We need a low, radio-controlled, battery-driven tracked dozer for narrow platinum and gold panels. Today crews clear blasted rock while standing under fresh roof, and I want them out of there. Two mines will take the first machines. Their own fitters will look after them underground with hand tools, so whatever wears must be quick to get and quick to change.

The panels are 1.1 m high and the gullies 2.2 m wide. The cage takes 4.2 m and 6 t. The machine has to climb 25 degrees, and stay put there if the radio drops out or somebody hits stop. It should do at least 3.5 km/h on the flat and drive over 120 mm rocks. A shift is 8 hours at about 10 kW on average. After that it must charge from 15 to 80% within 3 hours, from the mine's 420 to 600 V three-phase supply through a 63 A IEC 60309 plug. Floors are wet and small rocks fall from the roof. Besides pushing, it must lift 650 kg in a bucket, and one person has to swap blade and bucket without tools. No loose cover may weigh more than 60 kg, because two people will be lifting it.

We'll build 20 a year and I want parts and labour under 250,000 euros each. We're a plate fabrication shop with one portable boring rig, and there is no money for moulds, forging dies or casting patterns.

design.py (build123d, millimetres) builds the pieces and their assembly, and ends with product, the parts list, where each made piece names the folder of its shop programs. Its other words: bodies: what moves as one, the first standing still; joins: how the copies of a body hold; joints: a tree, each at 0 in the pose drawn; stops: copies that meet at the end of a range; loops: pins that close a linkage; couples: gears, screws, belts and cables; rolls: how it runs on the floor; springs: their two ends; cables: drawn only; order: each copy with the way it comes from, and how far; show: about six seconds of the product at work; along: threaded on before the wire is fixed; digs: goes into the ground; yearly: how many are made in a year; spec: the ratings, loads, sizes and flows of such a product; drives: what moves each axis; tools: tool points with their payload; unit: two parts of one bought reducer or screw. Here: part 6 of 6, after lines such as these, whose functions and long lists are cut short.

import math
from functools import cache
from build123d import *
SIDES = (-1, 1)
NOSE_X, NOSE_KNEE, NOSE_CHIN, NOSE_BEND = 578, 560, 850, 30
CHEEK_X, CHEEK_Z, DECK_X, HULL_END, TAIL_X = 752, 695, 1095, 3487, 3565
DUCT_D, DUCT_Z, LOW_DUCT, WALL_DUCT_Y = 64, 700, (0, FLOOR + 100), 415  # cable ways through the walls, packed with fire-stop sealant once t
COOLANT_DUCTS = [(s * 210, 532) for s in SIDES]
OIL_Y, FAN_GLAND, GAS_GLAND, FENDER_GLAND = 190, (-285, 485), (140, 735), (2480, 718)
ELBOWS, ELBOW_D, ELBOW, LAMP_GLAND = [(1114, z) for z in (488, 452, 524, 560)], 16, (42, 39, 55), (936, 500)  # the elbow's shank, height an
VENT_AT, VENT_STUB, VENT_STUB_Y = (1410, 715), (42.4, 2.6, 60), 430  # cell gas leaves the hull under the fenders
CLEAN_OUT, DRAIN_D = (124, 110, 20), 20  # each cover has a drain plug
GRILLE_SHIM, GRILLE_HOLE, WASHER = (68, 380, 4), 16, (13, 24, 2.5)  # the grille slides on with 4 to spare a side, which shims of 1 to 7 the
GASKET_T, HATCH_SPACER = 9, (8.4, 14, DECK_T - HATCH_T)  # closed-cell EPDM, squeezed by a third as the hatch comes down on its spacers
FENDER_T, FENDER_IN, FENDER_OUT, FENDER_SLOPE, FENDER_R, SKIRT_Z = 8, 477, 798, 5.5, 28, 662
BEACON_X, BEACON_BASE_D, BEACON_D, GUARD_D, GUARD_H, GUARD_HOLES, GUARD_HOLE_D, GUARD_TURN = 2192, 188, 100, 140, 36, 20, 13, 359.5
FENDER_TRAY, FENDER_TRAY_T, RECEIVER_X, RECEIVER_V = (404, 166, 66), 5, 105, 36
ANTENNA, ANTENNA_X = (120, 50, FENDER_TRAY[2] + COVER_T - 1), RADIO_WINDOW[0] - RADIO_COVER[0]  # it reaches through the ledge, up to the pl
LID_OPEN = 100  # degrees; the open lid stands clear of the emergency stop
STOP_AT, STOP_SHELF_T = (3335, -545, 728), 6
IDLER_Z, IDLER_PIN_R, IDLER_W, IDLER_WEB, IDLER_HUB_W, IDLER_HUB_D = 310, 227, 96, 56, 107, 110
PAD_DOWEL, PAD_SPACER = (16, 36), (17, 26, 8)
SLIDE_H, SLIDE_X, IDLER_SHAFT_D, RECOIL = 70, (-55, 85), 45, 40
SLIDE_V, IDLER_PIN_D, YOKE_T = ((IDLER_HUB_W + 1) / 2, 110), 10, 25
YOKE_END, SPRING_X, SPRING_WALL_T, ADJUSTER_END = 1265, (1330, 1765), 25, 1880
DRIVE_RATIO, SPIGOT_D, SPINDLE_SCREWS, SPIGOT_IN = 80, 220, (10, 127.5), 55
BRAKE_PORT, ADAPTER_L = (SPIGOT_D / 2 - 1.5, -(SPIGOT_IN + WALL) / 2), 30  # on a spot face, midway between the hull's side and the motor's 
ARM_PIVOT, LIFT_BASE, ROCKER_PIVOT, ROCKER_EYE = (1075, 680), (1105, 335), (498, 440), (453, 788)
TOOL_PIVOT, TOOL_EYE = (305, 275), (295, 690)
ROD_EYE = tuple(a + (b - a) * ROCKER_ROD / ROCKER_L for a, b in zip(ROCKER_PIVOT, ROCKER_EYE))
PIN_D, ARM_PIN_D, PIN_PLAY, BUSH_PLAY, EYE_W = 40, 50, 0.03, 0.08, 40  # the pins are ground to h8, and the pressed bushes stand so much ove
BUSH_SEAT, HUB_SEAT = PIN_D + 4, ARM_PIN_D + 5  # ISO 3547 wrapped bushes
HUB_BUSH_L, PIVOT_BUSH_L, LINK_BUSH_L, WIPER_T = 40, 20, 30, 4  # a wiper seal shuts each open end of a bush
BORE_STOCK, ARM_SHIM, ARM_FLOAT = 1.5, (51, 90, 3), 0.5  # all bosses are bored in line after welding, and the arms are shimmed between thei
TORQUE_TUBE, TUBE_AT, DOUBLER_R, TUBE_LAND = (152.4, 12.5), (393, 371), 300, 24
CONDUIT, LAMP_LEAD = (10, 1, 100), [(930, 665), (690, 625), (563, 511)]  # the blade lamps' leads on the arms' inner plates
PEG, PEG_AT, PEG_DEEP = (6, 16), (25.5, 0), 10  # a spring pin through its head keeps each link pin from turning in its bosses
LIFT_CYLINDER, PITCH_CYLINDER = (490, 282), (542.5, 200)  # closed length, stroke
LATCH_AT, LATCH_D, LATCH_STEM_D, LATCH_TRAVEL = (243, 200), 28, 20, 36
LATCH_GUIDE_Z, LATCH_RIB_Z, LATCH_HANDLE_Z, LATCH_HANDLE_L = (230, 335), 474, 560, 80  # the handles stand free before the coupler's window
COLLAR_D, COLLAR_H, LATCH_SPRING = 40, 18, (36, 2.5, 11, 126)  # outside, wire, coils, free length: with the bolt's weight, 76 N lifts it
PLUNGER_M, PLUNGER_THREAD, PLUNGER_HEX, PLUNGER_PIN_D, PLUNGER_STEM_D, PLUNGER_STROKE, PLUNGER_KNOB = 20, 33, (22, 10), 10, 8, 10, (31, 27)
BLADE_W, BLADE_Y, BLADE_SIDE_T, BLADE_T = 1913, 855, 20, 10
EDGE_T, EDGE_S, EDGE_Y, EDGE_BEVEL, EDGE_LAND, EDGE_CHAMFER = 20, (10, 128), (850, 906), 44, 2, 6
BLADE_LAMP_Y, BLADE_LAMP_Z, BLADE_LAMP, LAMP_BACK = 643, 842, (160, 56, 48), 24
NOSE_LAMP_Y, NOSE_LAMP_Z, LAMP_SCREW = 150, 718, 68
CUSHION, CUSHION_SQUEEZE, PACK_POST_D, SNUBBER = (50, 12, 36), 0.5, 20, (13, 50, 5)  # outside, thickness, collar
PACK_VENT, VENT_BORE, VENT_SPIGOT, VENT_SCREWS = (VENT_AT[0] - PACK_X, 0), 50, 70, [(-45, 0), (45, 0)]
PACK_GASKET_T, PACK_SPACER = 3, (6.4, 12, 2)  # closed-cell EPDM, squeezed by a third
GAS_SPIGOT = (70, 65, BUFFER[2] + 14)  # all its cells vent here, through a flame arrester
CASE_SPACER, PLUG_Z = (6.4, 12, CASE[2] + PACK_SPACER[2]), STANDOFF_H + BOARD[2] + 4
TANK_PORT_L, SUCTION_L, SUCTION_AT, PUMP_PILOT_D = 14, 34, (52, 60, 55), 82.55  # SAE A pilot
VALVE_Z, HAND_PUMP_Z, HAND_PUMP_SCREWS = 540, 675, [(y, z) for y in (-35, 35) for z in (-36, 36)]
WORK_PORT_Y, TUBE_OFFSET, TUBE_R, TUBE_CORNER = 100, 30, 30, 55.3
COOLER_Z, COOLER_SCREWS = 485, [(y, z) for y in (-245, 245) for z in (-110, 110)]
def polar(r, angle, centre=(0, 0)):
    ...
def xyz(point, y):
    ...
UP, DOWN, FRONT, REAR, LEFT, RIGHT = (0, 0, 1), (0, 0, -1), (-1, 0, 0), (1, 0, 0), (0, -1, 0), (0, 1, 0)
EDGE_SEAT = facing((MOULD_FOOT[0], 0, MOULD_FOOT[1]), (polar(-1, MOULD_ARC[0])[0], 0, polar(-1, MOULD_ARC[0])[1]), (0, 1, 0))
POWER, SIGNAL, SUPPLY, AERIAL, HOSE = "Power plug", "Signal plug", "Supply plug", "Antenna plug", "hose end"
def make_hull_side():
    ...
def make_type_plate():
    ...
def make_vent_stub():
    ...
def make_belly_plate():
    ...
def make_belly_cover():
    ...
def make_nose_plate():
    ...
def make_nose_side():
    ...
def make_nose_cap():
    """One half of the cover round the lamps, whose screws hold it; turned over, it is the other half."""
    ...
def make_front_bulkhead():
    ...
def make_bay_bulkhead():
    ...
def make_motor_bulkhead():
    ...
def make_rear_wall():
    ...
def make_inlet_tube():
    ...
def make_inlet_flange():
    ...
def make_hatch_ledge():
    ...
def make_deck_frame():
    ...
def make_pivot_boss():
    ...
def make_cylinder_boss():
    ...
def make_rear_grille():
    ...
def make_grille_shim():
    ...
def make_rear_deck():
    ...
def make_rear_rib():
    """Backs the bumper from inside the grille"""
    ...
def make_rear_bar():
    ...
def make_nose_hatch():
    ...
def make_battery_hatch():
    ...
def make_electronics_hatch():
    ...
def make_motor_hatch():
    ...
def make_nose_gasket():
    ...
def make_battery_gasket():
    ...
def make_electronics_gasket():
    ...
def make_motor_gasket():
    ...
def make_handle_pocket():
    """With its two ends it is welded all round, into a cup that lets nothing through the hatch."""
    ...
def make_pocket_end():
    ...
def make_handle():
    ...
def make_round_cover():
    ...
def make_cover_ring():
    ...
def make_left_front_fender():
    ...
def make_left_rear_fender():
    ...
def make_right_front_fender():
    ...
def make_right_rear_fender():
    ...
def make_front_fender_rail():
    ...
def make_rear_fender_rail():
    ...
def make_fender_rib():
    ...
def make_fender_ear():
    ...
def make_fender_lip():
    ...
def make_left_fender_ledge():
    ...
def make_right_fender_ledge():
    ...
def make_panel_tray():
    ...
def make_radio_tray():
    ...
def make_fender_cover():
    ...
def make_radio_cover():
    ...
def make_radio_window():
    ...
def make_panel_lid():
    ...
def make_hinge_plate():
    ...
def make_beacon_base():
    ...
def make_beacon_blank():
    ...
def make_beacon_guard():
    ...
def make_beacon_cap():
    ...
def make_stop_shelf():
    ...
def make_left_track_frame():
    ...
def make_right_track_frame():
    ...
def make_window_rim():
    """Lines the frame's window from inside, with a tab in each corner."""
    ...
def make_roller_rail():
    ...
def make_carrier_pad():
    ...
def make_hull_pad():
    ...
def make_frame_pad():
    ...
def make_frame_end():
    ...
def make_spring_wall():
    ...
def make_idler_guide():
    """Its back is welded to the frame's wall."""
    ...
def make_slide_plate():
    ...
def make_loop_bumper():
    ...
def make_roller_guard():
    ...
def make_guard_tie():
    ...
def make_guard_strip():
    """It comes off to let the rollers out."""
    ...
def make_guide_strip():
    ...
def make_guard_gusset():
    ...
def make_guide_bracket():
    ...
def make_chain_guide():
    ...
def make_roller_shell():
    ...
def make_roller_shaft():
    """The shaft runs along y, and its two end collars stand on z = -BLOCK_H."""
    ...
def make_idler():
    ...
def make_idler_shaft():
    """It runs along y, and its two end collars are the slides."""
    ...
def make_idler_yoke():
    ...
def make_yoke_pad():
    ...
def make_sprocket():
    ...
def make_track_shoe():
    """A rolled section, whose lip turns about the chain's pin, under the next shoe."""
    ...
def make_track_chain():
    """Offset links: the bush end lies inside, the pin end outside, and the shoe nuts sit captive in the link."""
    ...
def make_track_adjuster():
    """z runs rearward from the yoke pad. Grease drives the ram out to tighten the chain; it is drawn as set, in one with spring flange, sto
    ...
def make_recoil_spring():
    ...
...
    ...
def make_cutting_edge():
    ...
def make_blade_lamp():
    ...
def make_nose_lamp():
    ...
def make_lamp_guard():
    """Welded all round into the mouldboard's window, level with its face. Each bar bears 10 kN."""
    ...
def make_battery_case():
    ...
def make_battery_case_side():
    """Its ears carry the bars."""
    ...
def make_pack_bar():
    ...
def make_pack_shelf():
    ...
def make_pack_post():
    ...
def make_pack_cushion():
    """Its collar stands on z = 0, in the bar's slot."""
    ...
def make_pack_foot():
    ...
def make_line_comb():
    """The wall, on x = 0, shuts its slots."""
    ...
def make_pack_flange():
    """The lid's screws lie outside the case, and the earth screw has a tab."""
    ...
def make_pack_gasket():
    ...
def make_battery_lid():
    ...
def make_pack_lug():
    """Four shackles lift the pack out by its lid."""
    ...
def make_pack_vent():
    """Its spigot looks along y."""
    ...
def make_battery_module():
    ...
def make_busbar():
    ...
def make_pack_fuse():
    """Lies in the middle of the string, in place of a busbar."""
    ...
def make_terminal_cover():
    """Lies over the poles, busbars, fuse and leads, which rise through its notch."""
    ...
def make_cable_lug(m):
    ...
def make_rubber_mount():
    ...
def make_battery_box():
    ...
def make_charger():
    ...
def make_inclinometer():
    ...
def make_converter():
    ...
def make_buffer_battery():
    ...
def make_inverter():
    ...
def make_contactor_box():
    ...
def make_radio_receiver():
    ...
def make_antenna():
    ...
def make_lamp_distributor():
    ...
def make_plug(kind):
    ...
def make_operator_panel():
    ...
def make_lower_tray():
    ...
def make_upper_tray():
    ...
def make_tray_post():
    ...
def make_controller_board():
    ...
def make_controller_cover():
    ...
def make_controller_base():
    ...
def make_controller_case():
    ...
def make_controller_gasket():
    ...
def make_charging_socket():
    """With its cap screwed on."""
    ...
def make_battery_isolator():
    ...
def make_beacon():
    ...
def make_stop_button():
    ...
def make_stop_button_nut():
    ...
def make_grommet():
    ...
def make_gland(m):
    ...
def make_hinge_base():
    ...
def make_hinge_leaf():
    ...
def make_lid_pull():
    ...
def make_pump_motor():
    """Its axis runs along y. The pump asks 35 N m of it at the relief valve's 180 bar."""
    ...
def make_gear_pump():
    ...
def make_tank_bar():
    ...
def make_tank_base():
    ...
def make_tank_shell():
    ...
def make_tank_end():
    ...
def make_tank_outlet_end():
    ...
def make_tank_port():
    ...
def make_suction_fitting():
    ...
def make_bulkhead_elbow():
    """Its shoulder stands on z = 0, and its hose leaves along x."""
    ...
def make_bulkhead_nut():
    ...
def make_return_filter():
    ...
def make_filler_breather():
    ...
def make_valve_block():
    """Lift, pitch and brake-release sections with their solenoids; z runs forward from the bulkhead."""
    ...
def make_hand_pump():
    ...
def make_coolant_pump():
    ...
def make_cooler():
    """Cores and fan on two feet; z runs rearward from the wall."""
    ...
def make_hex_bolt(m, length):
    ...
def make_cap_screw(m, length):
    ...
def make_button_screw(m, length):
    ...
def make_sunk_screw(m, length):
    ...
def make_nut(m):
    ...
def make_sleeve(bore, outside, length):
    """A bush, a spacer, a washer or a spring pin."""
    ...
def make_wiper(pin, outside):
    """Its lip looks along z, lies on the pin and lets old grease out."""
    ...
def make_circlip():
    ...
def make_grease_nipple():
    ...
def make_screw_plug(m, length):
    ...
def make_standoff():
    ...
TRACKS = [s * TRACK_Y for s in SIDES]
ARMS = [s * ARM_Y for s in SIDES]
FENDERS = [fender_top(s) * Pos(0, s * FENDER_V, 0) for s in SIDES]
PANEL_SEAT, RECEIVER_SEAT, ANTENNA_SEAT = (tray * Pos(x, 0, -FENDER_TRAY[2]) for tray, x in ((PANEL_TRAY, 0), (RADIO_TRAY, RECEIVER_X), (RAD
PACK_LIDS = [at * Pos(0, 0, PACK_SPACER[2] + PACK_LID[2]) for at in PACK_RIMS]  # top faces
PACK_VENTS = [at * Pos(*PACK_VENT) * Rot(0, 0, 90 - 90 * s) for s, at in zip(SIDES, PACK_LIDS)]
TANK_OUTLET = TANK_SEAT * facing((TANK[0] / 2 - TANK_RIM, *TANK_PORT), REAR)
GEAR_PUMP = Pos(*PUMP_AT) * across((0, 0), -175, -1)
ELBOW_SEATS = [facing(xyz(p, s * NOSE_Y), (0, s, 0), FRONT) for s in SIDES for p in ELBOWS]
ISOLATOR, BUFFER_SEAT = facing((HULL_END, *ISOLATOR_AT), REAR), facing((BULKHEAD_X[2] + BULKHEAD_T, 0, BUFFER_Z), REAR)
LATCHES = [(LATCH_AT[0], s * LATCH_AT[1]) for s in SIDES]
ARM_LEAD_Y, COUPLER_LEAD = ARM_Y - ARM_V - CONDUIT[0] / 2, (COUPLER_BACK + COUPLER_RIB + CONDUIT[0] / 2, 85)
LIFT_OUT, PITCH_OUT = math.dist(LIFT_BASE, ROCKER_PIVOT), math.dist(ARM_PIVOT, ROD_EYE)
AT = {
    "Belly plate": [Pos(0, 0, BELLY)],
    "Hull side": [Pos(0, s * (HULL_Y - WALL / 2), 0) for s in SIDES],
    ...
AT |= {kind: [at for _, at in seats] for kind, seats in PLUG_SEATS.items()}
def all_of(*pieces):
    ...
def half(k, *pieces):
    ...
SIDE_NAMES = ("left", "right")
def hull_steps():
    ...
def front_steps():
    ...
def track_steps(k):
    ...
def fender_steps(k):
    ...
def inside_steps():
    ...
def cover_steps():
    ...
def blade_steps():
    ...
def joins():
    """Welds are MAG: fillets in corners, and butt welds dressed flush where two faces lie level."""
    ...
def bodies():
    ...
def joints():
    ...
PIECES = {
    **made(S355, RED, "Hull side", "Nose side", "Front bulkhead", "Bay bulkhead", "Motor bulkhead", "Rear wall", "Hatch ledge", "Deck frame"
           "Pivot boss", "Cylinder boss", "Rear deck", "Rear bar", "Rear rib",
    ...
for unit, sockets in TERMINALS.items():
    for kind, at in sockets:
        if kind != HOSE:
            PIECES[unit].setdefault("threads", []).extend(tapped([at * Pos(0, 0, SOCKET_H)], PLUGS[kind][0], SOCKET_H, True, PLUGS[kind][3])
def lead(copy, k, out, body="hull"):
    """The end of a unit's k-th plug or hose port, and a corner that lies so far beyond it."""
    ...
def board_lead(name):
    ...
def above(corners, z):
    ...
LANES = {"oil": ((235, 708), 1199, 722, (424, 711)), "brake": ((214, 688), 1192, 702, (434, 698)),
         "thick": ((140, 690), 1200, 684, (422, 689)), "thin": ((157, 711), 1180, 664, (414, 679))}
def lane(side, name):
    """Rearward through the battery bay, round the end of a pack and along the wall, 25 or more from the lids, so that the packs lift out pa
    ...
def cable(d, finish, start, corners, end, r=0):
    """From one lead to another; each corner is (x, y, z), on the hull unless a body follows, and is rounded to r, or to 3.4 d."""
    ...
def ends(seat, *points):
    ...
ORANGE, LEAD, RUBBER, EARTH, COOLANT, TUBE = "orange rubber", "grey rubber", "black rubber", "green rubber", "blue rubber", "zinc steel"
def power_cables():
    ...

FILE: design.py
def control_cables():
    beacon, lamp_x = FENDERS[0] * Pos(BEACON_X, 0, 0), NOSE_X + 100
    over_tube = [(535, 498), *[polar(TORQUE_TUBE[0] / 2 + 16, a, TUBE_AT) for a in (115, 165)]]
    found = [cable(7, LEAD, above(board_lead("drives"), 645), [(2778, -226, 645)], lead("Inverter-1", 3, 27)),
             cable(5, LEAD, lead("Valve block-1", 1, 22), [(1030, 105, 658)], lead("Hand pump-1", 2, 24)),
             cable(7, LEAD, lead("Inverter-1", 4, 46), [], lead("Contactor box-1", 7, 26)),
             cable(7, LEAD, lead("Contactor box-1", 8, 26), [], lead("Inverter-2", 3, 46)),
             cable(7, LEAD, lead("Inverter-2", 4, 27), [], lead("Inverter-3", 3, 27)),
             cable(7, LEAD, lead("Inverter-3", 4, 30), [(2515, -15, 648), (2515, -15, 440)], lead("Charger-1", 2, 25)),
             cable(5, LEAD, lead("Charger-1", 3, 25), [], lead("Inclinometer-1", 0, 135)),
             cable(6, LEAD, above(board_lead("batteries"), 712), [(2340, -262, 712), (2250, -262, 712)], lead("Battery box-1", 1, 40)),
             cable(6, LEAD, lead("Battery box-1", 2, 25), [(2154, s * 125, 730) for s in SIDES], lead("Battery box-2", 1, 25)),
             cable(8, LEAD, above(board_lead("valves"), 692), [(2350, -LANES["thick"][3][0], LANES["thick"][3][1]), *lane(-1, "thick")[::-1], (1154, -140, 690), (1120, -135, 708)], lead("Valve block-1", 0, 72)),
             cable(7, LEAD, above(board_lead("lamps"), 660), [(2370, -LANES["thin"][3][0], LANES["thin"][3][1]), *lane(-1, "thin")[::-1], (1140, -157, 714), (1040, -157, 714), (900, 0, DUCT_Z)], lead("Lamp distributor-1", 0, 60)),
             cable(8, LEAD, above(board_lead("fan"), 683), [(2760, -404, 683), (3220, -404, 683)], lead("Coolant pump-1", 3, 32)),
             cable(6, LEAD, lead("Coolant pump-1", 4, 25), [(3306, -335, FAN_GLAND[1]), (3380, *FAN_GLAND)], [(3597, y, COOLER_Z) for y in (-125, FAN_GLAND[0])]),
             cable(7, LEAD, above(board_lead("panel"), 722), [(FENDER_GLAND[0], y, FENDER_GLAND[1]) for y in (-340, -585)], lead("Operator panel-1", 0, 120)),
             cable(7, LEAD, above(board_lead("receiver"), 675), [(2495, -120, 675), (2495, 300, 675), *[(FENDER_GLAND[0], y, FENDER_GLAND[1]) for y in (360, 510)]], lead("Radio receiver-1", 0, 242)),
             cable(5, RUBBER, ends(ANTENNA_SEAT, (-ANTENNA[0] / 2, 0, 22), (-85, 0, 22)), ends(ANTENNA_SEAT, (-85, RECEIVER_V, 22)), lead("Radio receiver-1", 1, 0)[:1]),
             cable(5, LEAD, lead("Operator panel-1", 1, 400), [], ends(beacon, (0, 0, -FENDER_T), (0, 0, -60))),
             cable(5, LEAD, lead("Operator panel-1", 2, 193), [], [(STOP_AT[0] - x, STOP_AT[1], STOP_AT[2] - 33) for x in (11, 40)])]
    for k, s in enumerate(SIDES):
        gap, (x, y) = s * ARM_LEAD_Y, COUPLER_LEAD
        found += [cable(6, LEAD, lead("Lamp distributor-1", 1 + k, 25), [], [(end, s * NOSE_LAMP_Y, NOSE_LAMP_Z) for end in (NOSE_X, lamp_x)]),
                  cable(6, RUBBER, lead("Lamp distributor-1", 3 + k, 25),
                        [(lamp_x, s * 225, 686), (915, s * 228, 686), xyz(LAMP_GLAND, s * 228), xyz(LAMP_GLAND, s * 312), (885, gap - 3 * s, 555), (1005, gap - 2 * s, 615, "arms"),
                         *[(*xyz(p, gap), "arms") for p in LAMP_LEAD], *[(*xyz(p, s * 280), "arms") for p in over_tube],
                         *[(*xyz(TOOL_PIVOT, s * v), body) for v, body in ((280, "arms"), (y, "blade"))],  # it twists along the pivot's axis
                         (245, s * y, 330, "blade"), (245, s * y, 385, "blade"), (x, s * y, 440, "blade"), (x, s * y, BLADE_LAMP_Z, "blade")],
                        lead(f"Blade lamp-{k + 1}", 0, 76, "blade"))]
    return found


# The cylinders' hoses are SAE 100R17 DN6, which bends to 50. Each lies in a U that rolls as the arms move: how far it reaches forward, and how far it first rises
HOSE_R, HOSE_LOOPS = 60, ((310, -30), (315, -20), (255, 65), (275, 45))


def hoses():
    valves, outlet, inlet = "Valve block-1", (TANK_OUTLET * Pos(0, 0, TANK_PORT_L + SUCTION_L)).position, (GEAR_PUMP * Pos(*SUCTION_AT)).position
    found = [cable(28, RUBBER, [tuple(outlet)], [(inlet.X, outlet.Y, outlet.Z)], [tuple(inlet)]),
             cable(16, TUBE, lead("Gear pump-1", 0, 82), [], lead(valves, 2, 0)[:1]),
             cable(8, TUBE, [(1110, 0, VALVE_Z + 60)], [], [(1110, 0, HAND_PUMP_Z - 25)]),
             cable(9, RUBBER, ends(BUFFER_SEAT * Pos(GAS_SPIGOT), (0, 0, 0), (0, 0, 70)), [], [(x, *GAS_GLAND) for x in (HULL_END, 3380)])]
    for k, s in enumerate(SIDES):
        (y, z), *_, oil = LANES["oil"]
        to_cooler = [*lane(s, "oil"), (2380, s * oil[0], oil[1]), (2450, s * 420, 697), (3280, s * 420, 697), (3395, s * OIL_Y, DUCT_Z)]
        start = above(lead(valves, 3, y - 155), z) if s < 0 else [*lead("Return filter-1", 0, 50), (1090, y, z)]
        (y, z), *_, brake = LANES["brake"]
        adapter = ends(AT["Brake adapter"][k], (0, 0, ADAPTER_L), (0, 0, 260))
        found += [cable(16, RUBBER, start, to_cooler, lead("Cooler-1", k, 65)),
                  cable(8, RUBBER, lead("Hand pump-1", k, 45), [(1115, s * y, z), *lane(s, "brake"), (2380, s * brake[0], brake[1]), (2450, s * 431, 684), (3110, s * 431, 684)], adapter),
                  cable(52, RUBBER, ends(PACK_VENTS[k], (0, VENT_SPIGOT, VENT_AT[1] - PACK_LIDS[k].position.Z)), [], [xyz(VENT_AT, s * VENT_STUB_Y)])]
        for n, (elbow, (reach, rise)) in enumerate(zip(ELBOW_SEATS[4 * k:], HOSE_LOOPS)):
            (shank, high, outlet), axis = ELBOW, ("Pitch", "Lift")[n // 2]
            body, top = f"{SIDE_NAMES[k]} {axis.lower()} barrel", ends(elbow, (outlet, 0, high), (outlet + 30, 0, high))
            apex = (top[0][0] - reach, top[0][1], top[0][2] + rise, body)
            port = lead(f"{axis} cylinder barrel-{k + 1}", n % 2 == k, reach - (108, 72)[n // 2], body)
            found += [cable(10, TUBE, lead(valves, 4 + 4 * k + n, TUBE_CORNER), [], ends(elbow, (0, 0, -shank), (0, 0, -shank - TUBE_CORNER)), TUBE_R),
                      cable(12, RUBBER, top, [apex], port, HOSE_R)]
    return found


def coolant_hoses():
    """A trunk of 12 bore from the pump to the cooler, and from there two branches of 10 bore side by side, which end in the header tank."""
    left, right, pump_drive = all_of("Inverter")
    low, port_z = LOW_DUCT[1], COOLANT_DUCTS[0][1]

    def to_tank(k, port):
        return lead(f"Traction motor-{k + 1}", 2, 52), [(3405, (-60, 20)[k], (342, 385)[k])], lead("Coolant pump-1", port, (198, 155)[k])

    runs = [(lead("Cooler-1", 3, 190), [(3150, 155, port_z)], lead(right, 5, 150)),
            (lead(right, 6, 52), [(x, 425, port_z) for x in (3000, 2336)], lead(pump_drive, 5, 52)),
            (lead(pump_drive, 6, 52), [(2336, 210, low + 14)], lead("Pump motor-1", 2, 1275)),
            (lead("Pump motor-1", 3, 1260), [(2420, 38, low - 14), (2860, 38, low - 14), (2960, 8, low - 11), (3130, 8, low - 11)], lead("Traction motor-2", 3, 100)),
            to_tank(1, 1),
            (lead("Cooler-1", 2, 190), [(3150, -155, port_z)], lead(left, 6, 150)),
            (lead(left, 5, 52), [], lead("Charger-1", 4, 92)),
            (lead("Charger-1", 5, 30), [(3000, -10, low + 6), (3150, -10, low + 13)], lead("Traction motor-1", 3, 100)),
            to_tank(0, 0)]
    return [cable(17, COOLANT, lead("Coolant pump-1", 2, 60), [], lead("Cooler-1", 4, 217)), *[cable(15, COOLANT, *run) for run in runs]]


# Rails
#   353 V, 2 x 125 A: each pack's four modules, with a 200 A fuse in the middle > 25 mm2 lugs > battery box (fuse, contactor, cell protection) > 2 x 25 mm2 > contactor box.
#   353 V from the contactor box: left and right inverter (2 x 25 mm2, 85 A peak) and pump inverter (2 x 6 mm2, 35 A) behind the main contactors;
#   the converter (2 x 2.5 mm2, 4 A) ahead of them, so that it goes on charging while the machine is stopped.
#   420 to 600 V three-phase, 32 A: charging socket > 4 x 10 mm2 > charger > 2 x 10 mm2 > contactor box. The drives are locked while it charges.
#   24 V, 50 A: converter > 2 x 10 mm2 > buffer battery (60 A fuse) > 2 x 10 mm2 > isolator (30 A fuse) > 2 x 4 mm2 > controller board J1, fused at 20 A.
#   With the isolator off nothing draws on the battery, and the packs' contactors stand open. The board makes its own 5 V, 0.5 A, and each of its outlets has a fuse
#   within its plug's rating: drives 2 A, batteries 3 A, valves 4 A (on three pins), lamps 4 A, coolant pump and fan 7 A (12 A plug), panel 2 A, receiver 1 A, stop loops 0.5 A.
#   Earth: the inlet's earth pin, both packs and the trays each have a 16 mm2 wire to a screw of its own in the hull. The 353 V rail floats and is monitored.
# Loads and inputs
#   Traction motors: left and right inverter, 3 x 16 mm2, 120 A peak. Pump motor: third inverter, 3 x 6 mm2. Each resolver and thermistor: its inverter, 8 cores.
#   Cell voltages and temperatures: each module's monitor > 4-core bus > its battery box. Antenna: coaxial tail > receiver.
#   Brakes: spring-applied; oil from the brake section of the valve block, or from the hand pump, releases them through an 8 mm line to each reducer.
#   Lift, pitch and brake solenoids: MOSFETs on the board, J4, 16 cores, which also brings back oil pressure and temperature, and carries both stop channels to the tow switch.
#   Lamps: MOSFET, J5, through the distributor. Coolant pump and fan: MOSFET, J6. Beacon: the operator panel.
#   CAN: J2 > left inverter > contactor box > right inverter > pump inverter > charger > inclinometer; J3 > left and right battery box; J7 panel; J8 receiver.
#   Stop, in two channels: one contact of the button (through the panel, J7), one relay of the receiver (J8) and one contact of the hand pump's change-over valve (J4) switch
#   the plus of force-guided relay K1, the other three the minus of K2, so that a short between the channels blows their fuse. With that valve on tow, the machine cannot be driven.
#   When either relay drops, the solenoids lose their supply, so that the brakes close and the cylinders hold,
#   and its own enable core in J2 takes the torque off the inverters and opens one main contactor. The processor reads back both relays and cores, and gives no restart if they differ.
# Oil: tank > gear pump > steel tube > valve block > steel tubes > bulkhead elbows > hoses > cylinders; valve block > brakes; valve block > cooler > return filter > tank.
# Coolant, 12 l/min against 0.45 bar: pump > cooler, and from there in two branches back to the header tank:
#   5 l/min > right inverter > pump inverter > pump motor > right motor; 7 l/min > left inverter > charger > left motor.
# Cell gas: each pack > burst disc > hose > stub in the hull's side.
# Hydrogen: buffer battery > hose > gland high in the rear wall > open air behind the grille.
CABLES = power_cables() + control_cables() + hoses() + coolant_hoses()

product = {
    "name": "Remote-controlled tracked mining",
    "yearly": 20,
    "pieces": PIECES,
    "bodies": bodies(),
    "joins": joins(),
    "joints": joints(),
    "stops": [{"joint": "panel lid", "at": LID_OPEN, "between": half(0, "Hinge leaf", "Hinge base")}] + [stop for k, side in enumerate(SIDE_NAMES) for stop in (
        {"joint": f"{side} recoil", "at": 0, "between": half(k, "Recoil nut", "Spring wall")},
        {"joint": f"{side} recoil", "at": RECOIL, "between": half(k, "Track adjuster", "Spring wall")},
        {"joint": f"{side} latch", "at": 0, "between": half(k, "Latch collar") + half(k, "Latch guide")[1:]},
        {"joint": f"{side} latch", "at": LATCH_TRAVEL, "between": half(k, "Latch bolt") + ["Latch rib-1"]},
        *[{"joint": f"{side} plunger", "at": at, "between": half(k, "Plunger pin", "Plunger body")} for at in (0, PLUNGER_STROKE)],
        *[{"joint": f"{side} {axis.lower()} rod", "at": closed + travel - out, "between": half(k, f"{axis} cylinder rod", f"{axis} cylinder barrel")}
          for axis, (closed, stroke), out in (("Lift", LIFT_CYLINDER, LIFT_OUT), ("Pitch", PITCH_CYLINDER, PITCH_OUT)) for travel in (0, stroke)])],
    "loops": [{"between": [f"{side} {end}", other], "at": xyz(pin, y), "axis": RIGHT} for side, y in zip(SIDE_NAMES, ARMS)
              for end, other, pin in (("lift rod", "arms", ROCKER_PIVOT), ("link", "blade", TOOL_EYE), ("pitch rod", f"{side} rocker", ROD_EYE))],
    "couples": [couple for k, side in enumerate(SIDE_NAMES) for couple in (
        {"follows": f"{side} rotor", "drive": f"{side} track", "ratio": -DRIVE_RATIO, "between": half(k, "Reducer input", "Reducer drum"), "unit": True},
        {"follows": f"{side} idler", "drive": f"{side} track", "between": half(k, "Idler", "Sprocket"), "belt": f"Track chain-{k + 1}"})],
    "springs": [spring for k, side in enumerate(SIDE_NAMES) for spring in (
        {"copy": f"Recoil spring-{k + 1}", "from": [f"{side} yoke", [SPRING_X[0], TRACKS[k], IDLER_Z]], "to": ["hull", [SPRING_X[1], TRACKS[k], IDLER_Z]]},
        {"copy": f"Latch spring-{k + 1}", "from": [f"{side} latch", [*LATCHES[k], LATCH_SEAT_Z]], "to": ["blade", [*LATCHES[k], LATCH_RIB_Z]]})],
    # Tracks: 45 and 68 N m x 80 x 0.85, 4000 rpm / 80: 28 kN lasting, where a climb of 25 degrees asks 26.
    # Two cylinders of 63 bore at 180 bar and 27 l/min give each axis at least: lift 30 kN m up and 20 down, pitch 13 kN m up and 19 down.
    # The two of a pair work in parallel, and only the left one is named here
    "drives": [*[{"joint": f"{side} track", "by": half(k, "Traction motor", "Traction rotor"), "rated": 3000, "peak": 4500, "speed": 300, "brake": True} for k, side in enumerate(SIDE_NAMES)],
               {"joint": "lift", "by": half(0, "Lift cylinder barrel", "Lift cylinder rod"), "rated": 15000, "peak": 28000, "speed": 11, "brake": True},
               {"joint": "pitch", "by": half(0, "Pitch cylinder barrel", "Pitch cylinder rod"), "rated": 8000, "peak": 11000, "speed": 20, "brake": True}],
    # The payload is that of the heaped bucket which the coupler takes in place of the blade.
    "tools": [{"on": "Cutting edge-1", "at": list((EDGE_SEAT * Pos(0, EDGE_S[1], 0)).position), "payload_kg": 650}],
    "rolls": {"along": FRONT, "wheels": [[f"{side} track", f"Sprocket-{k + 1}"] for k, side in enumerate(SIDE_NAMES)]},
    "digs": all_of("Cutting edge", "Left side cutter", "Right side cutter"),
    "cables": CABLES,
    "order": [*hull_steps(), *front_steps(), *track_steps(0), *track_steps(1), *fender_steps(0), *fender_steps(1), *inside_steps(), *cover_steps(), *blade_steps()],
    "show": [{"move": {"lift": -4}, "seconds": 0.6},
             {"move": {"roll": 1300}, "seconds": 1.8, "steady": True},
             {"move": {"lift": 27, "pitch": 12}, "seconds": 1.2},
             {"move": {"pitch": -40}, "seconds": 1},
             {"move": {"roll": 0, "lift": 0, "pitch": 0}, "seconds": 1.8}],
    "spec": {"grams": 5423000, "size": [None, BLADE_W, None], "volts": 353, "watts": 10000, "run_hours": 8, "use": "vehicle, wet"},
}

if __name__ == "__main__":
    assembly = Compound(children=[
        *[at * make_belly_plate() for at in AT["Belly plate"]],  # Belly plate
        *[at * make_hull_side() for at in AT["Hull side"]],  # Hull side
        *[at * make_type_plate() for at in AT["Type plate"]],  # Type plate
        *[at * make_vent_stub() for at in AT["Vent stub"]],  # Vent stub
        *[at * make_hull_pad() for at in AT["Hull pad"]],  # Hull pad

        *[at * make_drive_seat() for at in AT["Drive seat"]],  # Drive seat
        *[at * make_front_bulkhead() for at in AT["Front bulkhead"]],  # Front bulkhead
        *[at * make_bay_bulkhead() for at in AT["Bay bulkhead"]],  # Bay bulkhead
        *[at * make_motor_bulkhead() for at in AT["Motor bulkhead"]],  # Motor bulkhead
        *[at * make_rear_wall() for at in AT["Rear wall"]],  # Rear wall
        *[at * make_inlet_tube() for at in AT["Inlet tube"]],  # Inlet tube
        *[at * make_inlet_flange() for at in AT["Inlet flange"]],  # Inlet flange
        *[at * make_nose_plate() for at in AT["Nose plate"]],  # Nose plate
        *[at * make_nose_side() for at in AT["Nose side"]],  # Nose side
        *[at * make_nose_cap() for at in AT["Nose cap"]],  # Nose cap
        *[at * make_pivot_boss() for at in AT["Pivot boss"]],  # Pivot boss
        *[at * make_sleeve(*ARM_SHIM) for at in AT["Arm shim"]],  # Arm shim
        *[at * make_cylinder_boss() for at in AT["Cylinder boss"]],  # Cylinder boss
        *[at * make_tank_bar() for at in AT["Tank bar"]],  # Tank bar
        *[at * make_hatch_ledge() for at in AT["Hatch ledge"]],  # Hatch ledge
        *[at * make_deck_frame() for at in AT["Deck frame"]],  # Deck frame
        *[at * make_belly_cover() for at in AT["Belly cover"]],  # Belly cover
        *[at * make_screw_plug(DRAIN_D, 10) for at in AT["Drain plug"]],  # Drain plug
        *[at * make_sunk_screw(8, 20) for at in AT["Belly cover screw"]],  # Belly cover screw
        *[at * make_rear_grille() for at in AT["Rear grille"]],  # Rear grille
        *[at * make_rear_deck() for at in AT["Rear deck"]],  # Rear deck
        *[at * make_rear_bar() for at in AT["Rear bar"]],  # Rear bar
        *[at * make_rear_rib() for at in AT["Rear rib"]],  # Rear rib
        *[at * make_grille_shim() for at in AT["Grille shim"]],  # Grille shim
        *[at * make_sleeve(*WASHER) for at in AT["Grille washer"]],  # Grille washer
        *[at * make_hex_bolt(12, 30) for at in AT["Grille bolt"]],  # Grille bolt
        *[at * make_nose_hatch() for at in AT["Nose hatch"]],  # Nose hatch
        *[at * make_battery_hatch() for at in AT["Battery hatch"]],  # Battery hatch
        *[at * make_electronics_hatch() for at in AT["Electronics hatch"]],  # Electronics hatch
        *[at * make_motor_hatch() for at in AT["Motor hatch"]],  # Motor hatch
        *[at * make_nose_gasket() for at in AT["Nose gasket"]],  # Nose gasket
        *[at * make_battery_gasket() for at in AT["Battery gasket"]],  # Battery gasket
        *[at * make_electronics_gasket() for at in AT["Electronics gasket"]],  # Electronics gasket
        *[at * make_motor_gasket() for at in AT["Motor gasket"]],  # Motor gasket
        *[at * make_sleeve(*HATCH_SPACER) for at in AT["Hatch spacer"]],  # Hatch spacer
        *[at * make_sunk_screw(8, 20) for at in AT["Hatch screw"]],  # Hatch screw
        *[at * make_handle_pocket() for at in AT["Handle pocket"]],  # Handle pocket
        *[at * make_pocket_end() for at in AT["Pocket end"]],  # Pocket end
        *[at * make_handle() for at in AT["Handle"]],  # Handle
        *[at * make_cover_ring() for at in AT["Cover ring"]],  # Cover ring
        *[at * make_round_cover() for at in AT["Round cover"]],  # Round cover
        *[at * make_sunk_screw(8, 16) for at in AT["Round cover screw"]],  # Round cover screw
        *[at * make_charging_socket() for at in AT["Charging socket"]],  # Charging socket
        *[at * make_battery_isolator() for at in AT["Battery isolator"]],  # Battery isolator
        *[at * make_cap_screw(6, 16) for at in AT["Socket screw"]],  # Socket screw
        *[at * make_left_front_fender() for at in AT["Left front fender"]],  # Left front fender
        *[at * make_left_rear_fender() for at in AT["Left rear fender"]],  # Left rear fender
        *[at * make_right_front_fender() for at in AT["Right front fender"]],  # Right front fender
        *[at * make_right_rear_fender() for at in AT["Right rear fender"]],  # Right rear fender
        *[at * make_front_fender_rail() for at in AT["Front fender rail"]],  # Front fender rail
        *[at * make_rear_fender_rail() for at in AT["Rear fender rail"]],  # Rear fender rail
        *[at * make_fender_rib() for at in AT["Fender rib"]],  # Fender rib
        *[at * make_fender_ear() for at in AT["Fender ear"]],  # Fender ear
        *[at * make_fender_lip() for at in AT["Fender lip"]],  # Fender lip
        *[at * make_hex_bolt(10, 25) for at in AT["Fender bolt"]],  # Fender bolt
        *[at * make_hex_bolt(10, 25) for at in AT["Fender ear bolt"]],  # Fender ear bolt
        *[at * make_left_fender_ledge() for at in AT["Left fender ledge"]],  # Left fender ledge
        *[at * make_right_fender_ledge() for at in AT["Right fender ledge"]],  # Right fender ledge
        *[at * make_panel_tray() for at in AT["Panel tray"]],  # Panel tray
        *[at * make_radio_tray() for at in AT["Radio tray"]],  # Radio tray
        *[at * make_operator_panel() for at in AT["Operator panel"]],  # Operator panel
        *[at * make_radio_receiver() for at in AT["Radio receiver"]],  # Radio receiver
        *[at * make_antenna() for at in AT["Antenna"]],  # Antenna
        *[at * make_cap_screw(5, 10) for at in AT["Tray screw"]],  # Tray screw
        *[at * make_fender_cover() for at in AT["Fender cover"]],  # Fender cover
        *[at * make_radio_cover() for at in AT["Radio cover"]],  # Radio cover
        *[at * make_radio_window() for at in AT["Radio window"]],  # Radio window
        *[at * make_panel_lid() for at in AT["Panel lid"]],  # Panel lid
        *[at * make_hinge_plate() for at in AT["Hinge plate"]],  # Hinge plate
        *[at * make_lid_pull() for at in AT["Lid pull"]],  # Lid pull
        *[at * make_hinge_base() for at in AT["Hinge base"]],  # Hinge base
        *[at * make_hinge_leaf() for at in AT["Hinge leaf"]],  # Hinge leaf
        *[at * make_sunk_screw(5, 10) for at in AT["Hinge screw"]],  # Hinge screw
        *[at * make_beacon() for at in AT["Beacon"]],  # Beacon
        *[at * make_cap_screw(6, 16) for at in AT["Beacon screw"]],  # Beacon screw
        *[at * make_beacon_base() for at in AT["Beacon base"]],  # Beacon base
        *[at * make_beacon_guard() for at in AT["Beacon guard"]],  # Beacon guard
        *[at * make_beacon_cap() for at in AT["Beacon cap"]],  # Beacon cap
        *[at * make_beacon_blank() for at in AT["Beacon blank"]],  # Beacon blank
        *[at * make_sunk_screw(8, 16) for at in AT["Cover screw"]],  # Cover screw
        *[at * make_stop_shelf() for at in AT["Stop shelf"]],  # Stop shelf
        *[at * make_stop_button() for at in AT["Emergency stop button"]],  # Emergency stop button
        *[at * make_stop_button_nut() for at in AT["Stop button nut"]],  # Stop button nut
        *[at * make_left_track_frame() for at in AT["Left track frame"]],  # Left track frame
        *[at * make_right_track_frame() for at in AT["Right track frame"]],  # Right track frame
        *[at * make_roller_rail() for at in AT["Roller rail"]],  # Roller rail
        *[at * make_carrier_pad() for at in AT["Carrier pad"]],  # Carrier pad
        *[at * make_frame_pad() for at in AT["Frame pad"]],  # Frame pad
        *[at * make_sleeve(10, *PAD_DOWEL) for at in AT["Frame dowel"]],  # Frame dowel
        *[at * make_sleeve(*PAD_SPACER) for at in AT["Frame spacer"]],  # Frame spacer
        *[at * make_cap_screw(16, 45) for at in AT["Frame bolt"]],  # Frame bolt
        *[at * make_frame_end() for at in AT["Frame end"]],  # Frame end
        *[at * make_spring_wall() for at in AT["Spring wall"]],  # Spring wall
        *[at * make_window_rim() for at in AT["Window rim"]],  # Window rim
        *[at * make_idler_guide() for at in AT["Idler guide"]],  # Idler guide
        *[at * make_loop_bumper() for at in AT["Loop bumper"]],  # Loop bumper
        *[at * make_roller_guard() for at in AT["Roller guard"]],  # Roller guard
        *[at * make_guard_gusset() for at in AT["Guard gusset"]],  # Guard gusset
        *[at * make_guard_tie() for at in AT["Guard tie"]],  # Guard tie
        *[at * make_guard_strip() for at in AT["Guard strip"]],  # Guard strip
        *[at * make_sunk_screw(8, 40) for at in AT["Strip screw"]],  # Strip screw
        *[at * make_guide_bracket() for at in AT["Guide bracket"]],  # Guide bracket
        *[at * make_chain_guide() for at in AT["Chain guide"]],  # Chain guide
        *[at * make_guide_strip() for at in AT["Guide strip"]],  # Guide strip
        *[at * make_hex_bolt(12, 30) for at in AT["Guide bolt"]],  # Guide bolt
        *[at * make_roller_shell() for at in AT["Roller"]],  # Roller
        *[at * make_roller_shaft() for at in AT["Roller shaft"]],  # Roller shaft
        *[at * make_cap_screw(12, 35) for at in AT["Roller screw"]],  # Roller screw
        *[at * make_idler() for at in AT["Idler"]],  # Idler
        *[at * make_idler_shaft() for at in AT["Idler shaft"]],  # Idler shaft
        *[at * make_slide_plate() for at in AT["Slide plate"]],  # Slide plate
        *[at * make_sunk_screw(8, 20) for at in AT["Slide screw"]],  # Slide screw
        *[at * make_sleeve(6, IDLER_PIN_D, 65) for at in AT["Idler pin"]],  # Idler pin
        *[at * make_idler_yoke() for at in AT["Idler yoke"]],  # Idler yoke
        *[at * make_yoke_pad() for at in AT["Yoke pad"]],  # Yoke pad
        *[at * make_hex_bolt(12, 30) for at in AT["Yoke bolt"]],  # Yoke bolt
        *[at * make_track_adjuster() for at in AT["Track adjuster"]],  # Track adjuster
        *[at * make_recoil_spring() for at in AT["Recoil spring"]],  # Recoil spring
        *[at * make_nut(24) for at in AT["Recoil nut"]],  # Recoil nut
        *[at * make_reducer_spindle() for at in AT["Reducer spindle"]],  # Reducer spindle
        *[at * make_reducer_input() for at in AT["Reducer input"]],  # Reducer input
        *[at * make_drive_o_ring() for at in AT["Drive O-ring"]],  # Drive O-ring
        *[at * make_reducer_drum() for at in AT["Reducer drum"]],  # Reducer drum
        *[at * make_brake_adapter() for at in AT["Brake adapter"]],  # Brake adapter
        *[at * make_hex_bolt(16, 50) for at in AT["Spindle bolt"]],  # Spindle bolt
        *[at * make_sprocket() for at in AT["Sprocket"]],  # Sprocket
        *[at * make_cap_screw(12, 55) for at in AT["Sprocket screw"]],  # Sprocket screw
        *[at * make_traction_motor() for at in AT["Traction motor"]],  # Traction motor
        *[at * make_traction_rotor() for at in AT["Traction rotor"]],  # Traction rotor
        *[at * make_cap_screw(10, 30) for at in AT["Motor screw"]],  # Motor screw
        *[at * make_track_chain() for at in AT["Track chain"]],  # Track chain
        *[at * make_track_shoe() for at in AT["Track shoe"]],  # Track shoe
        *[at * make_hex_bolt(12, 25) for at in AT["Shoe bolt"]],  # Shoe bolt
        *[at * make_arm_plate() for at in AT["Arm plate"]],  # Arm plate
        *[at * make_arm_top() for at in AT["Arm top"]],  # Arm top
        *[at * make_arm_web() for at in AT["Arm web"]],  # Arm web
        *[at * make_arm_hub() for at in AT["Arm hub"]],  # Arm hub
        *[at * make_sleeve(ARM_PIN_D + BUSH_PLAY, HUB_SEAT, HUB_BUSH_L) for at in AT["Hub bush"]],  # Hub bush
        *[at * make_wiper(ARM_PIN_D, HUB_SEAT) for at in AT["Hub wiper"]],  # Hub wiper
        *[at * make_arm_doubler() for at in AT["Arm doubler"]],  # Arm doubler
        *[at * make_torque_tube() for at in AT["Torque tube"]],  # Torque tube
        *[at * make_arm_boss() for at in AT["Arm boss"]],  # Arm boss
        *[at * make_pin_boss() for at in AT["Pin boss"]],  # Pin boss
        *[at * make_bush_boss() for at in AT["Bush boss"]],  # Bush boss
        *[at * make_sleeve(PIN_D + BUSH_PLAY, BUSH_SEAT, PIVOT_BUSH_L) for at in AT["Pivot bush"]],  # Pivot bush
        *[at * make_rocker_plate() for at in AT["Rocker plate"]],  # Rocker plate
        *[at * make_rocker_spacer() for at in AT["Rocker spacer"]],  # Rocker spacer
        *[at * make_pitch_link() for at in AT["Pitch link"]],  # Pitch link
        *[at * make_sleeve(PIN_D + BUSH_PLAY, BUSH_SEAT, LINK_BUSH_L) for at in AT["Link bush"]],  # Link bush
        *[at * make_wiper(PIN_D, BUSH_SEAT) for at in AT["Pin wiper"]],  # Pin wiper
        *[at * make_arm_pin() for at in AT["Arm pin"]],  # Arm pin
        *[at * make_screw_plug(10, 8) for at in AT["Pin plug"]],  # Pin plug
        *[at * make_cylinder_pin() for at in AT["Cylinder pin"]],  # Cylinder pin
        *[at * make_pivot_pin() for at in AT["Pivot pin"]],  # Pivot pin
        *[at * make_pin_keeper() for at in AT["Pin keeper"]],  # Pin keeper
        *[at * make_hex_bolt(12, 25) for at in AT["Keeper bolt"]],  # Keeper bolt
        *[at * make_link_pin() for at in AT["Link pin"]],  # Link pin
        *[at * make_sleeve(3.6, *PEG) for at in AT["Pin peg"]],  # Pin peg
        *[at * make_sleeve(PIN_D, 50, 1) for at in AT["Pin shim"]],  # Pin shim
        *[at * make_circlip() for at in AT["Circlip"]],  # Circlip
        *[at * make_grease_nipple() for at in AT["Grease nipple"]],  # Grease nipple
        *[at * make_lift_barrel() for at in AT["Lift cylinder barrel"]],  # Lift cylinder barrel
        *[at * make_lift_rod() for at in AT["Lift cylinder rod"]],  # Lift cylinder rod
        *[at * make_pitch_barrel() for at in AT["Pitch cylinder barrel"]],  # Pitch cylinder barrel
        *[at * make_pitch_rod() for at in AT["Pitch cylinder rod"]],  # Pitch cylinder rod
        *[at * make_coupler_plate() for at in AT["Coupler plate"]],  # Coupler plate
        *[at * make_hook_bar() for at in AT["Hook bar"]],  # Hook bar
        *[at * make_coupler_lug() for at in AT["Coupler lug"]],  # Coupler lug
        *[at * make_coupler_rib() for at in AT["Coupler rib"]],  # Coupler rib
        *[at * make_latch_rib() for at in AT["Latch rib"]],  # Latch rib
        *[at * make_lug_sleeve() for at in AT["Lug sleeve"]],  # Lug sleeve
        *[at * make_cable_conduit() for at in AT["Cable conduit"]],  # Cable conduit
        *[at * make_latch_guide() for at in AT["Latch guide"]],  # Latch guide
        *[at * make_latch_rest() for at in AT["Latch rest"]],  # Latch rest
        *[at * make_plunger_lug() for at in AT["Plunger lug"]],  # Plunger lug
        *[at * make_plunger_body() for at in AT["Plunger body"]],  # Plunger body
        *[at * make_plunger_pin() for at in AT["Plunger pin"]],  # Plunger pin
        *[at * make_latch_bolt() for at in AT["Latch bolt"]],  # Latch bolt
        *[at * make_sleeve(7, 12, LATCH_HANDLE_L) for at in AT["Latch handle"]],  # Latch handle
        *[at * make_latch_collar() for at in AT["Latch collar"]],  # Latch collar
        *[at * make_sleeve(3.6, 6, COLLAR_D) for at in AT["Latch pin"]],  # Latch pin
        *[at * make_latch_spring() for at in AT["Latch spring"]],  # Latch spring
        *[at * make_mouldboard() for at in AT["Mouldboard"]],  # Mouldboard
        *[at * make_blade_roof() for at in AT["Blade roof"]],  # Blade roof
        *[at * make_blade_heel() for at in AT["Blade heel"]],  # Blade heel
        *[at * make_blade_side() for at in AT["Blade side"]],  # Blade side
        *[at * make_blade_rib() for at in AT["Blade rib"]],  # Blade rib
        *[at * make_blade_mount() for at in AT["Blade mount"]],  # Blade mount
        *[at * make_mount_shelf() for at in AT["Mount shelf"]],  # Mount shelf
        *[at * make_latch_socket() for at in AT["Latch socket"]],  # Latch socket
        *[at * make_blade_wing() for at in AT["Blade wing"]],  # Blade wing
        *[at * make_left_side_cutter() for at in AT["Left side cutter"]],  # Left side cutter
        *[at * make_right_side_cutter() for at in AT["Right side cutter"]],  # Right side cutter
        *[at * make_cutting_edge() for at in AT["Cutting edge"]],  # Cutting edge
        *[at * make_sunk_screw(16, 50) for at in AT["Plough bolt"]],  # Plough bolt
        *[at * make_nut(16) for at in AT["Plough nut"]],  # Plough nut
        *[at * make_blade_lamp() for at in AT["Blade lamp"]],  # Blade lamp
        *[at * make_nose_lamp() for at in AT["Nose lamp"]],  # Nose lamp
        *[at * make_cap_screw(6, 20) for at in AT["Lamp screw"]],  # Lamp screw
        *[at * make_lamp_guard() for at in AT["Lamp guard"]],  # Lamp guard
        *[at * make_battery_case() for at in AT["Battery case"]],  # Battery case
        *[at * make_battery_case_side() for at in AT["Battery case side"]],  # Battery case side
        *[at * make_pack_flange() for at in AT["Pack flange"]],  # Pack flange
        *[at * make_battery_module() for at in AT["Battery module"]],  # Battery module
        *[at * make_busbar() for at in AT["Busbar"]],  # Busbar
        *[at * make_pack_fuse() for at in AT["Pack fuse"]],  # Pack fuse
        *[at * make_terminal_cover() for at in AT["Terminal cover"]],  # Terminal cover
        *[at * make_button_screw(5, 10) for at in AT["Terminal cover screw"]],  # Terminal cover screw
        *[at * make_cable_lug(8) for at in AT["Cable lug"]],  # Cable lug
        *[at * make_sleeve(8.4, 18, 2) for at in AT["Terminal washer"]],  # Terminal washer
        *[at * make_cap_screw(8, 20) for at in AT["Terminal screw"]],  # Terminal screw
        *[at * make_pack_gasket() for at in AT["Pack gasket"]],  # Pack gasket
        *[at * make_sleeve(*PACK_SPACER) for at in AT["Pack spacer"]],  # Pack spacer
        *[at * make_battery_lid() for at in AT["Battery lid"]],  # Battery lid
        *[at * make_cap_screw(6, 16) for at in AT["Battery lid screw"]],  # Battery lid screw
        *[at * make_pack_lug() for at in AT["Pack lug"]],  # Pack lug
        *[at * make_pack_vent() for at in AT["Pack vent"]],  # Pack vent
        *[at * make_cap_screw(6, 12) for at in AT["Vent screw"]],  # Vent screw
        *[at * make_battery_box() for at in AT["Battery box"]],  # Battery box
        *[at * make_cap_screw(6, 12) for at in AT["Battery box screw"]],  # Battery box screw
        *[at * make_pack_foot() for at in AT["Pack foot"]],  # Pack foot
        *[at * make_pack_bar() for at in AT["Pack bar"]],  # Pack bar
        *[at * make_pack_shelf() for at in AT["Pack shelf"]],  # Pack shelf
        *[at * make_pack_post() for at in AT["Pack post"]],  # Pack post
        *[at * make_pack_cushion() for at in AT["Pack cushion"]],  # Pack cushion
        *[at * make_sleeve(*SNUBBER) for at in AT["Snubber washer"]],  # Snubber washer
        *[at * make_cap_screw(12, 25) for at in AT["Pack screw"]],  # Pack screw
        *[at * make_line_comb() for at in AT["Line comb"]],  # Line comb
        *[at * make_cap_screw(5, 35) for at in AT["Comb screw"]],  # Comb screw
        *[at * make_rubber_mount() for at in AT["Rubber mount"]],  # Rubber mount
        *[at * make_sunk_screw(10, 25) for at in AT["Mount screw"]],  # Mount screw
        *[at * make_lower_tray() for at in AT["Lower tray"]],  # Lower tray
        *[at * make_upper_tray() for at in AT["Upper tray"]],  # Upper tray
        *[at * make_tray_post() for at in AT["Tray post"]],  # Tray post
        *[at * make_hex_bolt(10, 25) for at in AT["Post bolt"]],  # Post bolt
        *[at * make_charger() for at in AT["Charger"]],  # Charger
        *[at * make_converter() for at in AT["Converter"]],  # Converter
        *[at * make_buffer_battery() for at in AT["Buffer battery"]],  # Buffer battery
        *[at * make_inclinometer() for at in AT["Inclinometer"]],  # Inclinometer
        *[at * make_inverter() for at in AT["Inverter"]],  # Inverter
        *[at * make_contactor_box() for at in AT["Contactor box"]],  # Contactor box
        *[at * make_cap_screw(6, 12) for at in AT["Unit screw"]],  # Unit screw
        *[at * make_cap_screw(6, 16) for at in AT["Buffer screw"]],  # Buffer screw
        *[at * make_standoff() for at in AT["Standoff"]],  # Standoff
        *[at * make_controller_board() for at in AT["Controller board"]],  # Controller board
        *[at * make_cap_screw(3, 6) for at in AT["Board screw"]],  # Board screw
        *[at * make_controller_base() for at in AT["Controller base"]],  # Controller base
        *[at * make_controller_case() for at in AT["Controller case"]],  # Controller case
        *[at * make_gland(16) for at in AT["Controller gland"]],  # Controller gland
        *[at * make_sleeve(*CASE_SPACER) for at in AT["Controller spacer"]],  # Controller spacer
        *[at * make_controller_gasket() for at in AT["Controller gasket"]],  # Controller gasket
        *[at * make_controller_cover() for at in AT["Controller cover"]],  # Controller cover
        *[at * make_cap_screw(6, 70) for at in AT["Controller cover screw"]],  # Controller cover screw
        *[at * make_lamp_distributor() for at in AT["Lamp distributor"]],  # Lamp distributor
        *[at * make_cap_screw(5, 10) for at in AT["Distributor screw"]],  # Distributor screw
        *[at * make_grommet() for at in AT["Grommet"]],  # Grommet
        *[at * make_bulkhead_elbow() for at in AT["Bulkhead elbow"]],  # Bulkhead elbow
        *[at * make_bulkhead_nut() for at in AT["Bulkhead nut"]],  # Bulkhead nut
        *[at * make_gland(25) for at in AT["Hose gland"]],  # Hose gland
        *[at * make_gland(16) for at in AT["Cable gland"]],  # Cable gland
        *[at * make_cable_lug(6) for at in AT["Earth lug"]],  # Earth lug
        *[at * make_sleeve(6.4, 14, 1.5) for at in AT["Earth washer"]],  # Earth washer
        *[at * make_cap_screw(6, 12) for at in AT["Earth screw"]],  # Earth screw
        *[at * make_pump_motor() for at in AT["Pump motor"]],  # Pump motor
        *[at * make_gear_pump() for at in AT["Gear pump"]],  # Gear pump
        *[at * make_cap_screw(10, 30) for at in AT["Pump screw"]],  # Pump screw
        *[at * make_hex_bolt(10, 25) for at in AT["Pump foot bolt"]],  # Pump foot bolt
        *[at * make_tank_base() for at in AT["Tank base"]],  # Tank base
        *[at * make_tank_shell() for at in AT["Tank shell"]],  # Tank shell
        *[at * make_tank_end() for at in AT["Tank end"]],  # Tank end
        *[at * make_tank_outlet_end() for at in AT["Tank outlet end"]],  # Tank outlet end
        *[at * make_tank_port() for at in AT["Tank port"]],  # Tank port
        *[at * make_suction_fitting() for at in AT["Suction fitting"]],  # Suction fitting
        *[at * make_cap_screw(8, 20) for at in AT["Tank screw"]],  # Tank screw
        *[at * make_return_filter() for at in AT["Return filter"]],  # Return filter
        *[at * make_filler_breather() for at in AT["Filler breather"]],  # Filler breather
        *[at * make_cap_screw(5, 10) for at in AT["Filter screw"]],  # Filter screw
        *[at * make_valve_block() for at in AT["Valve block"]],  # Valve block
        *[at * make_hand_pump() for at in AT["Hand pump"]],  # Hand pump
        *[at * make_cooler() for at in AT["Cooler"]],  # Cooler
        *[at * make_coolant_pump() for at in AT["Coolant pump"]],  # Coolant pump
        *[at * make_cap_screw(6, 12) for at in AT["Coolant pump screw"]],  # Coolant pump screw
        *[at * make_cap_screw(8, 20) for at in AT["Wall screw"]],  # Wall screw
        *[at * make_plug(POWER) for at in AT["Power plug"]],  # Power plug
        *[at * make_plug(SIGNAL) for at in AT["Signal plug"]],  # Signal plug
        *[at * make_plug(SUPPLY) for at in AT["Supply plug"]],  # Supply plug
        *[at * make_plug(AERIAL) for at in AT["Antenna plug"]],  # Antenna plug
    ])
